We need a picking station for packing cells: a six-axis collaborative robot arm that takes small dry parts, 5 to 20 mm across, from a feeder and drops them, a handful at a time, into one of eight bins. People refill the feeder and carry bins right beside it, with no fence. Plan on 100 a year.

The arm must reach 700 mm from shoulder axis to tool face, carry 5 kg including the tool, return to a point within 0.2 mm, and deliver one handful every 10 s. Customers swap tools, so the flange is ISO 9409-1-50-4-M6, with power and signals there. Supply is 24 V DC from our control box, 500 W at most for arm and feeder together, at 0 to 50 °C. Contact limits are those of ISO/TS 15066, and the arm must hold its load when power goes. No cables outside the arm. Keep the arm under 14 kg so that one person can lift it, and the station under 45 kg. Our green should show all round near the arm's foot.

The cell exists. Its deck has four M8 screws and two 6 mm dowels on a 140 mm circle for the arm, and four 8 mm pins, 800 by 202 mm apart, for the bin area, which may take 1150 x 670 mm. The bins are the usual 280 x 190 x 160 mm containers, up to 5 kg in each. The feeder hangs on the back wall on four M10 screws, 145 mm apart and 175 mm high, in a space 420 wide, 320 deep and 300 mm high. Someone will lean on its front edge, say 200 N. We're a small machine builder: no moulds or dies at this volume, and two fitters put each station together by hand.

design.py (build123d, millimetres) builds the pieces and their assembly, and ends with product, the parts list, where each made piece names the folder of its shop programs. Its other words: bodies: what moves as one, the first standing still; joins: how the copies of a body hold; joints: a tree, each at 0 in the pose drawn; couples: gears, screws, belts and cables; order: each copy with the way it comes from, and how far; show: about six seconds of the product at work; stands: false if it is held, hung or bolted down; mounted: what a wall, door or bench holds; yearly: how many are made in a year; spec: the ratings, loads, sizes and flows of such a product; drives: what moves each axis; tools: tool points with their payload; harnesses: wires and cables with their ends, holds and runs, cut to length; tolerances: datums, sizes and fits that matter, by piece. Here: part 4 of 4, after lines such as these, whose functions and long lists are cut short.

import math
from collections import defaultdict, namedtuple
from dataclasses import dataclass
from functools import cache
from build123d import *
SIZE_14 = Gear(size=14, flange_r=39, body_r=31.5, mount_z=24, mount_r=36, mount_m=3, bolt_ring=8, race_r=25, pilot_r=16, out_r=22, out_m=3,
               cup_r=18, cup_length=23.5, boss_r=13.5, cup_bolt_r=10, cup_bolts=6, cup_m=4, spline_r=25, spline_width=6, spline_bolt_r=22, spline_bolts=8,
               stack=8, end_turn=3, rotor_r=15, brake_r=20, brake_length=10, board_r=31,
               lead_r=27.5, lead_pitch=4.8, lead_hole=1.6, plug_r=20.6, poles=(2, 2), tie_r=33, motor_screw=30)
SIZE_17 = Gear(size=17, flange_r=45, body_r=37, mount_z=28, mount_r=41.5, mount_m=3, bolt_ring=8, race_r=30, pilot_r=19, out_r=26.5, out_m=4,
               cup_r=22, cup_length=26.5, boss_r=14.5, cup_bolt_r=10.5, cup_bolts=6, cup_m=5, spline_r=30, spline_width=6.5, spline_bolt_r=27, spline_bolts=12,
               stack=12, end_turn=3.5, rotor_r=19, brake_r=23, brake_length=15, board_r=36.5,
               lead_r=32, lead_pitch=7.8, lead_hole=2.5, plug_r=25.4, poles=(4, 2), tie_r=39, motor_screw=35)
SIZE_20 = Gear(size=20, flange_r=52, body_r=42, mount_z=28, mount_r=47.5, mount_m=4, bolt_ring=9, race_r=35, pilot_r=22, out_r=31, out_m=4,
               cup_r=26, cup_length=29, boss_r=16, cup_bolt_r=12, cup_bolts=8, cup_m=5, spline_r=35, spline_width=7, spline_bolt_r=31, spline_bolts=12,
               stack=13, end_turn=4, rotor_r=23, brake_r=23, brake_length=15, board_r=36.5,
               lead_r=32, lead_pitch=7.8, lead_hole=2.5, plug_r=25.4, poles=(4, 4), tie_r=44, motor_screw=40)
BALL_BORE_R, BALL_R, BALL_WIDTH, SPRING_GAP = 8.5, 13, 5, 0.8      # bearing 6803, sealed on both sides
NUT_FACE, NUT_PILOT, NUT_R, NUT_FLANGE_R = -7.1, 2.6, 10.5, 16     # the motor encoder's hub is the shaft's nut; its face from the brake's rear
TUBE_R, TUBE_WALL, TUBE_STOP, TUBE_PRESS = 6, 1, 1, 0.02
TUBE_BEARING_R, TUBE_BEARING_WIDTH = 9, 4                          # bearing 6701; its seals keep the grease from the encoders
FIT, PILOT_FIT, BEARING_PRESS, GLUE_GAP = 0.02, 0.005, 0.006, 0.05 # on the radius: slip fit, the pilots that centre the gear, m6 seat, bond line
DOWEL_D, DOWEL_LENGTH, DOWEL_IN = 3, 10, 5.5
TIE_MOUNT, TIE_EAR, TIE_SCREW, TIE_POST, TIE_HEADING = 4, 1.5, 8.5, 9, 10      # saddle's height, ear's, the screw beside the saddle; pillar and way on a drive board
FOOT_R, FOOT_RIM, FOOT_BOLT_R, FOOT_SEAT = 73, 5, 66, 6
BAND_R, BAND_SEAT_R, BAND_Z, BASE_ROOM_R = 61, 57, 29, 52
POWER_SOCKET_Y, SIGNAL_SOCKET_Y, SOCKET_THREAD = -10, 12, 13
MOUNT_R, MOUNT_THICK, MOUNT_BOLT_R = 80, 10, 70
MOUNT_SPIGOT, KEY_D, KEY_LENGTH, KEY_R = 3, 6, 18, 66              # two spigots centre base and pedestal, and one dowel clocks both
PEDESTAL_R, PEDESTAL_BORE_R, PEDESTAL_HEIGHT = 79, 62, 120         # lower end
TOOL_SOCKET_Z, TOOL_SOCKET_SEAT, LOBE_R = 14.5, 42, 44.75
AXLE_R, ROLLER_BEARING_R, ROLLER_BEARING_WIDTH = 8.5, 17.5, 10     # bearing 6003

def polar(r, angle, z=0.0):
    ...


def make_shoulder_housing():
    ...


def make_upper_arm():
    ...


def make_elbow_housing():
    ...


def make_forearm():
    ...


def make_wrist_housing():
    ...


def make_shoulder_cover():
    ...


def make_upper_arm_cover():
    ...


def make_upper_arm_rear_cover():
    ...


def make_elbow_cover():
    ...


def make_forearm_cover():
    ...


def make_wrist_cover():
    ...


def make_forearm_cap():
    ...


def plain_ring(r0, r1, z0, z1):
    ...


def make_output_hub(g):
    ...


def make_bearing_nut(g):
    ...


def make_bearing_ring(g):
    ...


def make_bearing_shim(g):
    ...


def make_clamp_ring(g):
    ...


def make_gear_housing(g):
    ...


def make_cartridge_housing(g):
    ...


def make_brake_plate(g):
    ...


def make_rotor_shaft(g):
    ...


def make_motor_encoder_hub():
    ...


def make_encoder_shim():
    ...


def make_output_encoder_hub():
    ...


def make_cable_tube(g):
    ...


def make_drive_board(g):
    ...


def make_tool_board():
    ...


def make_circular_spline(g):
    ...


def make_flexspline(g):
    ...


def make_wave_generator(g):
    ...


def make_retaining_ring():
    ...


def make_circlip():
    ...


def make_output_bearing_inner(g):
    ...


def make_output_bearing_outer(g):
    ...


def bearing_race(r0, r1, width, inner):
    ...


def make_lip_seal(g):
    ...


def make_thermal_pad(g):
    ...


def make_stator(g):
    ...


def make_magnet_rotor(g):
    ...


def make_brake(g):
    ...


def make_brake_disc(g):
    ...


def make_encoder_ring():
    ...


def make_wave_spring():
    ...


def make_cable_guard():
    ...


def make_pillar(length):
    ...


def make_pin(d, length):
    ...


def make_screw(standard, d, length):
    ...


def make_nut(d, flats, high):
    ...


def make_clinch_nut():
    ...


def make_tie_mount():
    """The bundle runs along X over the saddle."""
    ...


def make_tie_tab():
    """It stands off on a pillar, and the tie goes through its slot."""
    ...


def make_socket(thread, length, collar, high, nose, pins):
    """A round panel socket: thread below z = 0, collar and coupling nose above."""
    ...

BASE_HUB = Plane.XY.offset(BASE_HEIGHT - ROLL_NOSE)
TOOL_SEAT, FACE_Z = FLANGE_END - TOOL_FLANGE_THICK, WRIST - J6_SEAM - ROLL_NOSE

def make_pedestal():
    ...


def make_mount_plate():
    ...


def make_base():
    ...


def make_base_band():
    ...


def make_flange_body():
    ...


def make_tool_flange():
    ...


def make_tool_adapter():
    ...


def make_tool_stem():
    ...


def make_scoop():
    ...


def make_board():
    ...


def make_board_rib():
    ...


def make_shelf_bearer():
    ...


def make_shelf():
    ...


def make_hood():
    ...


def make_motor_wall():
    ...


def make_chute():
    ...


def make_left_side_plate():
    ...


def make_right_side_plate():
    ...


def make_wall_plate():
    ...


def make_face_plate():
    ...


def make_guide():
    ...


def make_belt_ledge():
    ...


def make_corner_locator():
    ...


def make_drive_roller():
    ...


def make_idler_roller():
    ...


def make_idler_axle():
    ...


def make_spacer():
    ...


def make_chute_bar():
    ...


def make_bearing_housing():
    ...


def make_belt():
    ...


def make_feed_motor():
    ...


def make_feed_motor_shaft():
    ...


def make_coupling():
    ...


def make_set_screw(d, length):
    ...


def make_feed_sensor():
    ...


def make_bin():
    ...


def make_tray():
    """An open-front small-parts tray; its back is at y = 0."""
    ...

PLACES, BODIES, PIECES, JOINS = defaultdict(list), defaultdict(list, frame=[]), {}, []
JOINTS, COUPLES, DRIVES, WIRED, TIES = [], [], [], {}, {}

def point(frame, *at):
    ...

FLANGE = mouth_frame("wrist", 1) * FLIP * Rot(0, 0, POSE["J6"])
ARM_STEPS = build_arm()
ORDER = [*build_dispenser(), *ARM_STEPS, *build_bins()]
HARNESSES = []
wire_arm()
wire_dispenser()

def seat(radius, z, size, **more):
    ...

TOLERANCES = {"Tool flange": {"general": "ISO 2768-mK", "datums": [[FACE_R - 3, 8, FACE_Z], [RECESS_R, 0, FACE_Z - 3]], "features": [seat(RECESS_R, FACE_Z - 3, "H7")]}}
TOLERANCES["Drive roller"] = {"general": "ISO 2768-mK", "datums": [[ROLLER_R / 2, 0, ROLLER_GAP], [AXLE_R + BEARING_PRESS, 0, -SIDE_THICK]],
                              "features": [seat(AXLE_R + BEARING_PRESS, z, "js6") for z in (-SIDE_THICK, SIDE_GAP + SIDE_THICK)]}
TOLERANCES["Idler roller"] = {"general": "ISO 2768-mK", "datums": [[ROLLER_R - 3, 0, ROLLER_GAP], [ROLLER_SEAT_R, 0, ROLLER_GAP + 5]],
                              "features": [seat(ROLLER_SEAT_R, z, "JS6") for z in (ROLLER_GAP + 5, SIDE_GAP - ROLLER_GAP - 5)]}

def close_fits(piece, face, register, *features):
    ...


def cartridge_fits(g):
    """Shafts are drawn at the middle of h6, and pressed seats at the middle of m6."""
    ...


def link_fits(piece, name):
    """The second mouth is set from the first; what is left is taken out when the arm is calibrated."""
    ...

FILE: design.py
for gear in (SIZE_14, SIZE_17, SIZE_20):
    cartridge_fits(gear)
for casting in ("Shoulder housing", "Upper arm", "Elbow housing", "Forearm", "Wrist housing"):
    link_fits(casting, casting.lower().removesuffix(" housing"))
close_fits("Base", polar(FOOT_BOLT_R, 160), (-BASE_ROOM_R, 0, 2), seat(BASE_ROOM_R, 2, "H7"), seat(SIZE_20.pilot_r, BASE_HUB.origin.Z - 2, "H7", position=0.05))
close_fits("Pedestal", (-MOUNT_BOLT_R, 0, PEDESTAL_HEIGHT), (PEDESTAL_BORE_R, 0, PEDESTAL_HEIGHT - 2), seat(PEDESTAL_BORE_R, PEDESTAL_HEIGHT - 2, "H7"))
close_fits("Mount plate", (-MOUNT_R + 4, 0, 0), (PEDESTAL_BORE_R - FIT, 0, -1), seat(PEDESTAL_BORE_R - FIT, -1, "js7"), seat(BASE_ROOM_R - FIT, MOUNT_THICK + 1, "js7", position=0.05))
close_fits("Motor encoder hub", (NUT_R - 1, 0, NUT_FACE), (BALL_BORE_R, 0, NUT_FACE + 1), seat(BALL_BORE_R, NUT_FACE + 1, "H7"), seat(TUBE_BEARING_R - BEARING_PRESS, 0, "JS6", position=0.03))


def copies(piece, shape):
    return [at * shape for at in PLACES[piece]]


if __name__ == "__main__":
    assembly = Compound(children=[
        *copies("Shoulder housing", make_shoulder_housing()),  # Shoulder housing
        *copies("Gear housing 20", make_gear_housing(SIZE_20)),  # Gear housing 20
        *copies("Bearing shim 20", make_bearing_shim(SIZE_20)),  # Bearing shim 20
        *copies("Clamp ring 20", make_clamp_ring(SIZE_20)),  # Clamp ring 20
        *copies("Cartridge housing 20", make_cartridge_housing(SIZE_20)),  # Cartridge housing 20
        *copies("Stator 20", make_stator(SIZE_20)),  # Stator 20
        *copies("Rotor shaft 20", make_rotor_shaft(SIZE_20)),  # Rotor shaft 20
        *copies("Magnet rotor 20", make_magnet_rotor(SIZE_20)),  # Magnet rotor 20
        *copies("Rotor bearing inner", bearing_race(BALL_BORE_R, 9.95, BALL_WIDTH, inner=True)),  # Rotor bearing inner
        *copies("Rotor bearing outer", bearing_race(10.1, BALL_R, BALL_WIDTH, inner=False)),  # Rotor bearing outer
        *copies("Brake plate 20", make_brake_plate(SIZE_20)),  # Brake plate 20
        *copies("Wave spring", make_wave_spring()),  # Wave spring
        *copies("Brake 20", make_brake(SIZE_20)),  # Brake 20
        *copies("Brake disc 20", make_brake_disc(SIZE_20)),  # Brake disc 20
        *copies("Motor encoder ring", make_encoder_ring()),  # Motor encoder ring
        *copies("Circular spline 20", make_circular_spline(SIZE_20)),  # Circular spline 20
        *copies("Wave generator 20", make_wave_generator(SIZE_20)),  # Wave generator 20
        *copies("Output hub 20", make_output_hub(SIZE_20)),  # Output hub 20
        *copies("Bearing ring 20", make_bearing_ring(SIZE_20)),  # Bearing ring 20
        *copies("Output bearing inner 20", make_output_bearing_inner(SIZE_20)),  # Output bearing inner 20
        *copies("Output bearing outer 20", make_output_bearing_outer(SIZE_20)),  # Output bearing outer 20
        *copies("Bearing nut 20", make_bearing_nut(SIZE_20)),  # Bearing nut 20
        *copies("Flexspline 20", make_flexspline(SIZE_20)),  # Flexspline 20
        *copies("Cable tube 20", make_cable_tube(SIZE_20)),  # Cable tube 20
        *copies("Dowel 3x10", make_pin(DOWEL_D, DOWEL_LENGTH)),  # Dowel 3x10
        *copies("Lip seal 20", make_lip_seal(SIZE_20)),  # Lip seal 20
        *copies("Retaining ring", make_retaining_ring()),  # Retaining ring
        *copies("Circlip", make_circlip()),  # Circlip
        *copies("Motor encoder hub", make_motor_encoder_hub()),  # Motor encoder hub
        *copies("Encoder shim", make_encoder_shim()),  # Encoder shim
        *copies("Tube bearing inner", bearing_race(TUBE_R, 7.1, TUBE_BEARING_WIDTH, inner=True)),  # Tube bearing inner
        *copies("Tube bearing outer", bearing_race(7.2, TUBE_BEARING_R, TUBE_BEARING_WIDTH, inner=False)),  # Tube bearing outer
        *copies("Output encoder hub", make_output_encoder_hub()),  # Output encoder hub
        *copies("Set screw M2.5x4, thread lock", make_set_screw(2.5, 4)),  # Set screw M2.5x4, thread lock
        *copies("Output encoder ring", make_encoder_ring()),  # Output encoder ring
        *copies("Cable guard", make_cable_guard()),  # Cable guard
        *copies("Large drive board", make_drive_board(SIZE_20)),  # Large drive board
        *copies("Thermal pad", make_thermal_pad(SIZE_20)),  # Thermal pad
        *copies("Pillar 20", make_pillar(20)),  # Pillar 20
        *copies("Base", make_base()),  # Base
        *copies("Power socket", make_socket(16, SOCKET_THREAD, 18, 4, 12, 4)),  # Power socket
        *copies("Signal socket", make_socket(12, SOCKET_THREAD, 14, 4, 10, 4)),  # Signal socket
        *copies("Base band", make_base_band()),  # Base band
        *copies("Tie tab", make_tie_tab()),  # Tie tab
        *copies("Set screw M3x4", make_set_screw(3, 4)),  # Set screw M3x4
        *copies("Tie mount", make_tie_mount()),  # Tie mount
        *copies("Pedestal", make_pedestal()),  # Pedestal
        *copies("Mount plate", make_mount_plate()),  # Mount plate
        *copies("Dowel 6x18", make_pin(KEY_D, KEY_LENGTH)),  # Dowel 6x18
        *copies("Washer M5", plain_ring(2.65, 5, 0, 1)),  # Washer M5
        *copies("Upper arm", make_upper_arm()),  # Upper arm
        *copies("Elbow housing", make_elbow_housing()),  # Elbow housing
        *copies("Gear housing 17", make_gear_housing(SIZE_17)),  # Gear housing 17
        *copies("Bearing shim 17", make_bearing_shim(SIZE_17)),  # Bearing shim 17
        *copies("Clamp ring 17", make_clamp_ring(SIZE_17)),  # Clamp ring 17
        *copies("Cartridge housing 17", make_cartridge_housing(SIZE_17)),  # Cartridge housing 17
        *copies("Stator 17", make_stator(SIZE_17)),  # Stator 17
        *copies("Rotor shaft 17", make_rotor_shaft(SIZE_17)),  # Rotor shaft 17
        *copies("Magnet rotor 17", make_magnet_rotor(SIZE_17)),  # Magnet rotor 17
        *copies("Brake plate 17", make_brake_plate(SIZE_17)),  # Brake plate 17
        *copies("Brake 17", make_brake(SIZE_17)),  # Brake 17
        *copies("Brake disc 17", make_brake_disc(SIZE_17)),  # Brake disc 17
        *copies("Circular spline 17", make_circular_spline(SIZE_17)),  # Circular spline 17
        *copies("Wave generator 17", make_wave_generator(SIZE_17)),  # Wave generator 17
        *copies("Output hub 17", make_output_hub(SIZE_17)),  # Output hub 17
        *copies("Bearing ring 17", make_bearing_ring(SIZE_17)),  # Bearing ring 17
        *copies("Output bearing inner 17", make_output_bearing_inner(SIZE_17)),  # Output bearing inner 17
        *copies("Output bearing outer 17", make_output_bearing_outer(SIZE_17)),  # Output bearing outer 17
        *copies("Bearing nut 17", make_bearing_nut(SIZE_17)),  # Bearing nut 17
        *copies("Flexspline 17", make_flexspline(SIZE_17)),  # Flexspline 17
        *copies("Cable tube 17", make_cable_tube(SIZE_17)),  # Cable tube 17
        *copies("Lip seal 17", make_lip_seal(SIZE_17)),  # Lip seal 17
        *copies("Elbow drive board", make_drive_board(SIZE_17)),  # Elbow drive board
        *copies("Gear housing 14", make_gear_housing(SIZE_14)),  # Gear housing 14
        *copies("Bearing shim 14", make_bearing_shim(SIZE_14)),  # Bearing shim 14
        *copies("Clamp ring 14", make_clamp_ring(SIZE_14)),  # Clamp ring 14
        *copies("Cartridge housing 14", make_cartridge_housing(SIZE_14)),  # Cartridge housing 14
        *copies("Stator 14", make_stator(SIZE_14)),  # Stator 14
        *copies("Rotor shaft 14", make_rotor_shaft(SIZE_14)),  # Rotor shaft 14
        *copies("Magnet rotor 14", make_magnet_rotor(SIZE_14)),  # Magnet rotor 14
        *copies("Brake plate 14", make_brake_plate(SIZE_14)),  # Brake plate 14
        *copies("Brake 14", make_brake(SIZE_14)),  # Brake 14
        *copies("Brake disc 14", make_brake_disc(SIZE_14)),  # Brake disc 14
        *copies("Circular spline 14", make_circular_spline(SIZE_14)),  # Circular spline 14
        *copies("Wave generator 14", make_wave_generator(SIZE_14)),  # Wave generator 14
        *copies("Output hub 14", make_output_hub(SIZE_14)),  # Output hub 14
        *copies("Bearing ring 14", make_bearing_ring(SIZE_14)),  # Bearing ring 14
        *copies("Output bearing inner 14", make_output_bearing_inner(SIZE_14)),  # Output bearing inner 14
        *copies("Output bearing outer 14", make_output_bearing_outer(SIZE_14)),  # Output bearing outer 14
        *copies("Bearing nut 14", make_bearing_nut(SIZE_14)),  # Bearing nut 14
        *copies("Flexspline 14", make_flexspline(SIZE_14)),  # Flexspline 14
        *copies("Cable tube 14", make_cable_tube(SIZE_14)),  # Cable tube 14
        *copies("Lip seal 14", make_lip_seal(SIZE_14)),  # Lip seal 14
        *copies("Small drive board", make_drive_board(SIZE_14)),  # Small drive board
        *copies("Pillar 15", make_pillar(15)),  # Pillar 15
        *copies("Forearm", make_forearm()),  # Forearm
        *copies("Wrist housing", make_wrist_housing()),  # Wrist housing
        *copies("Tool flange", make_tool_flange()),  # Tool flange
        *copies("Flange body", make_flange_body()),  # Flange body
        *copies("Pillar 9", make_pillar(TIE_POST)),  # Pillar 9
        *copies("Pillar 6", make_pillar(6)),  # Pillar 6
        *copies("Tool board", make_tool_board()),  # Tool board
        *copies("Tool socket", make_socket(12, 7, 14, LOBE_R - TOOL_SOCKET_SEAT, 0, 12)),  # Tool socket
        *copies("Shoulder cover", make_shoulder_cover()),  # Shoulder cover
        *copies("Upper arm cover", make_upper_arm_cover()),  # Upper arm cover
        *copies("Upper arm rear cover", make_upper_arm_rear_cover()),  # Upper arm rear cover
        *copies("Elbow cover", make_elbow_cover()),  # Elbow cover
        *copies("Forearm cover", make_forearm_cover()),  # Forearm cover
        *copies("Wrist cover", make_wrist_cover()),  # Wrist cover
        *copies("Forearm cap", make_forearm_cap()),  # Forearm cap
        *copies("Tool stem", make_tool_stem()),  # Tool stem
        *copies("Tool adapter", make_tool_adapter()),  # Tool adapter
        *copies("Scoop", make_scoop()),  # Scoop
        *copies("Spring pin", make_pin(3, 18)),  # Spring pin
        *copies("Dowel 6x10", make_pin(6, 10)),  # Dowel 6x10
        *copies("Drive roller", make_drive_roller()),  # Drive roller
        *copies("Idler roller", make_idler_roller()),  # Idler roller
        *copies("Idler axle", make_idler_axle()),  # Idler axle
        *copies("Bearing housing", make_bearing_housing()),  # Bearing housing
        *copies("Roller bearing inner", bearing_race(AXLE_R, 11.4, ROLLER_BEARING_WIDTH, inner=True)),  # Roller bearing inner
        *copies("Roller bearing outer", bearing_race(11.55, ROLLER_BEARING_R, ROLLER_BEARING_WIDTH, inner=False)),  # Roller bearing outer
        *copies("Guide", make_guide()),  # Guide
        *copies("Belt ledge", make_belt_ledge()),  # Belt ledge
        *copies("Belt", make_belt()),  # Belt
        *copies("Feed sensor", make_feed_sensor()),  # Feed sensor
        *copies("Chute", make_chute()),  # Chute
        *copies("Spacer", make_spacer()),  # Spacer
        *copies("Chute bar", make_chute_bar()),  # Chute bar
        *copies("Right side plate", make_right_side_plate()),  # Right side plate
        *copies("Clinch nut", make_clinch_nut()),  # Clinch nut
        *copies("Left side plate", make_left_side_plate()),  # Left side plate
        *copies("Feed motor", make_feed_motor()),  # Feed motor
        *copies("Feed motor shaft", make_feed_motor_shaft()),  # Feed motor shaft
        *copies("Feed coupling", make_coupling()),  # Feed coupling
        *copies("Motor wall", make_motor_wall()),  # Motor wall
        *copies("Wall plate", make_wall_plate()),  # Wall plate
        *copies("Shelf", make_shelf()),  # Shelf
        *copies("Washer M8", plain_ring(4.2, 8, 0, 1.6)),  # Washer M8
        *copies("Shelf bearer", make_shelf_bearer()),  # Shelf bearer
        *copies("Face plate", make_face_plate()),  # Face plate
        *copies("Motor socket", make_socket(12, SOCKET_THREAD, 14, 4, 10, 8)),  # Motor socket
        *copies("Socket nut", make_nut(12, 18, 6)),  # Socket nut
        *copies("Lock nut M4", make_nut(4, 7, 5)),  # Lock nut M4
        *copies("Set screw, thread lock", make_set_screw(4, 8)),  # Set screw, thread lock
        *copies("Hood", make_hood()),  # Hood
        *copies("Board", make_board()),  # Board
        *copies("Bin", make_bin()),  # Bin
        *copies("Tray", make_tray()),  # Tray
        *copies("Board rib", make_board_rib()),  # Board rib
        *copies("Corner locator", make_corner_locator()),  # Corner locator
        *copies("Button screw M3x6, thread lock", make_screw("ISO7380", 3, 6)),  # Button screw M3x6, thread lock
        *copies("Button screw M3x8, thread lock", make_screw("ISO7380", 3, 8)),  # Button screw M3x8, thread lock
        *copies("Button screw M4x10, thread lock", make_screw("ISO7380", 4, 10)),  # Button screw M4x10, thread lock
        *copies("Button screw M4x8, thread lock", make_screw("ISO7380", 4, 8)),  # Button screw M4x8, thread lock
        *copies("Button screw M6x16, thread lock", make_screw("ISO7380", 6, 16)),  # Button screw M6x16, thread lock
        *copies("Button screw M8x12, thread lock", make_screw("ISO7380", 8, 12)),  # Button screw M8x12, thread lock
        *copies("Cap screw M2.5x10, thread lock", make_screw("ISO4762", 2.5, 10)),  # Cap screw M2.5x10, thread lock
        *copies("Cap screw M2.5x12, thread lock", make_screw("ISO4762", 2.5, 12)),  # Cap screw M2.5x12, thread lock
        *copies("Cap screw M2.5x6, thread lock", make_screw("ISO4762", 2.5, 6)),  # Cap screw M2.5x6, thread lock
        *copies("Cap screw M2.5x8, thread lock", make_screw("ISO4762", 2.5, 8)),  # Cap screw M2.5x8, thread lock
        *copies("Cap screw M3x10, thread lock", make_screw("ISO4762", 3, 10)),  # Cap screw M3x10, thread lock
        *copies("Cap screw M3x12, thread lock", make_screw("ISO4762", 3, 12)),  # Cap screw M3x12, thread lock
        *copies("Cap screw M3x18, thread lock", make_screw("ISO4762", 3, 18)),  # Cap screw M3x18, thread lock
        *copies("Cap screw M3x25, thread lock", make_screw("ISO4762", 3, 25)),  # Cap screw M3x25, thread lock
        *copies("Cap screw M3x30, thread lock", make_screw("ISO4762", 3, 30)),  # Cap screw M3x30, thread lock
        *copies("Cap screw M3x35, thread lock", make_screw("ISO4762", 3, 35)),  # Cap screw M3x35, thread lock
        *copies("Cap screw M3x40, thread lock", make_screw("ISO4762", 3, 40)),  # Cap screw M3x40, thread lock
        *copies("Cap screw M4x10", make_screw("ISO4762", 4, 10)),  # Cap screw M4x10
        *copies("Cap screw M4x10, thread lock", make_screw("ISO4762", 4, 10)),  # Cap screw M4x10, thread lock
        *copies("Cap screw M4x12, thread lock", make_screw("ISO4762", 4, 12)),  # Cap screw M4x12, thread lock
        *copies("Cap screw M4x14, thread lock", make_screw("ISO4762", 4, 14)),  # Cap screw M4x14, thread lock
        *copies("Cap screw M4x30, thread lock", make_screw("ISO4762", 4, 30)),  # Cap screw M4x30, thread lock
        *copies("Cap screw M5x10, thread lock", make_screw("ISO4762", 5, 10)),  # Cap screw M5x10, thread lock
        *copies("Cap screw M5x12, thread lock", make_screw("ISO4762", 5, 12)),  # Cap screw M5x12, thread lock
        *copies("Cap screw M5x16, thread lock", make_screw("ISO4762", 5, 16)),  # Cap screw M5x16, thread lock
        *copies("Cap screw M6x16, thread lock", make_screw("ISO4762", 6, 16)),  # Cap screw M6x16, thread lock
        *copies("Countersunk screw M5x20, thread lock", make_screw("ISO10642", 5, 20)),  # Countersunk screw M5x20, thread lock
        *copies("Countersunk screw M6x14, thread lock", make_screw("ISO10642", 6, 14)),  # Countersunk screw M6x14, thread lock
    ])

product = {
    "name": "Six-axis collaborative robot arm with picking station",
    "yearly": 100,
    "pieces": PIECES,
    "bodies": dict(BODIES),
    "joins": JOINS,
    "joints": JOINTS,
    "couples": COUPLES,
    "drives": DRIVES,
    "tools": [{"on": "Tool flange-1", "at": point(FLANGE, 0, 0, FACE_Z), "payload_kg": 5}],
    "harnesses": HARNESSES,
    "order": ORDER,
    "stands": False,
    "mounted": ["Pedestal-1", "Board-1", "Wall plate-1"],      # two on the cell's deck, one on its back wall
    "tolerances": TOLERANCES,
    "show": [{"move": {"feed": 300}, "seconds": 0.9, "steady": True},
             {"move": {"J1": 3}, "seconds": 0.3},
             {"move": {"J2": -90, "J3": 52, "J4": -9, "J5": 38, "J6": 4}, "seconds": 1},
             {"move": {"J1": 85}, "seconds": 0.9},
             {"move": {"J4": 15, "J5": 42, "J6": 145}, "seconds": 1.3},
             {"move": {"J4": -9, "J5": 38, "J6": 4}, "seconds": 1.3},
             {"move": {"J1": 3}, "seconds": 0.9},
             {"move": {"J2": 0, "J3": 0, "J4": 0, "J5": 0, "J6": 0}, "seconds": 1},
             {"move": {"J1": 0}, "seconds": 0.3}],
    # grams: the arm's 12.5 kg, and an estimate of 27.5 kg for mount, tool, board, bins and dispenser
    "spec": {"grams": 40000, "volts": 24, "watts": 500, "celsius": [0, 50]},
}
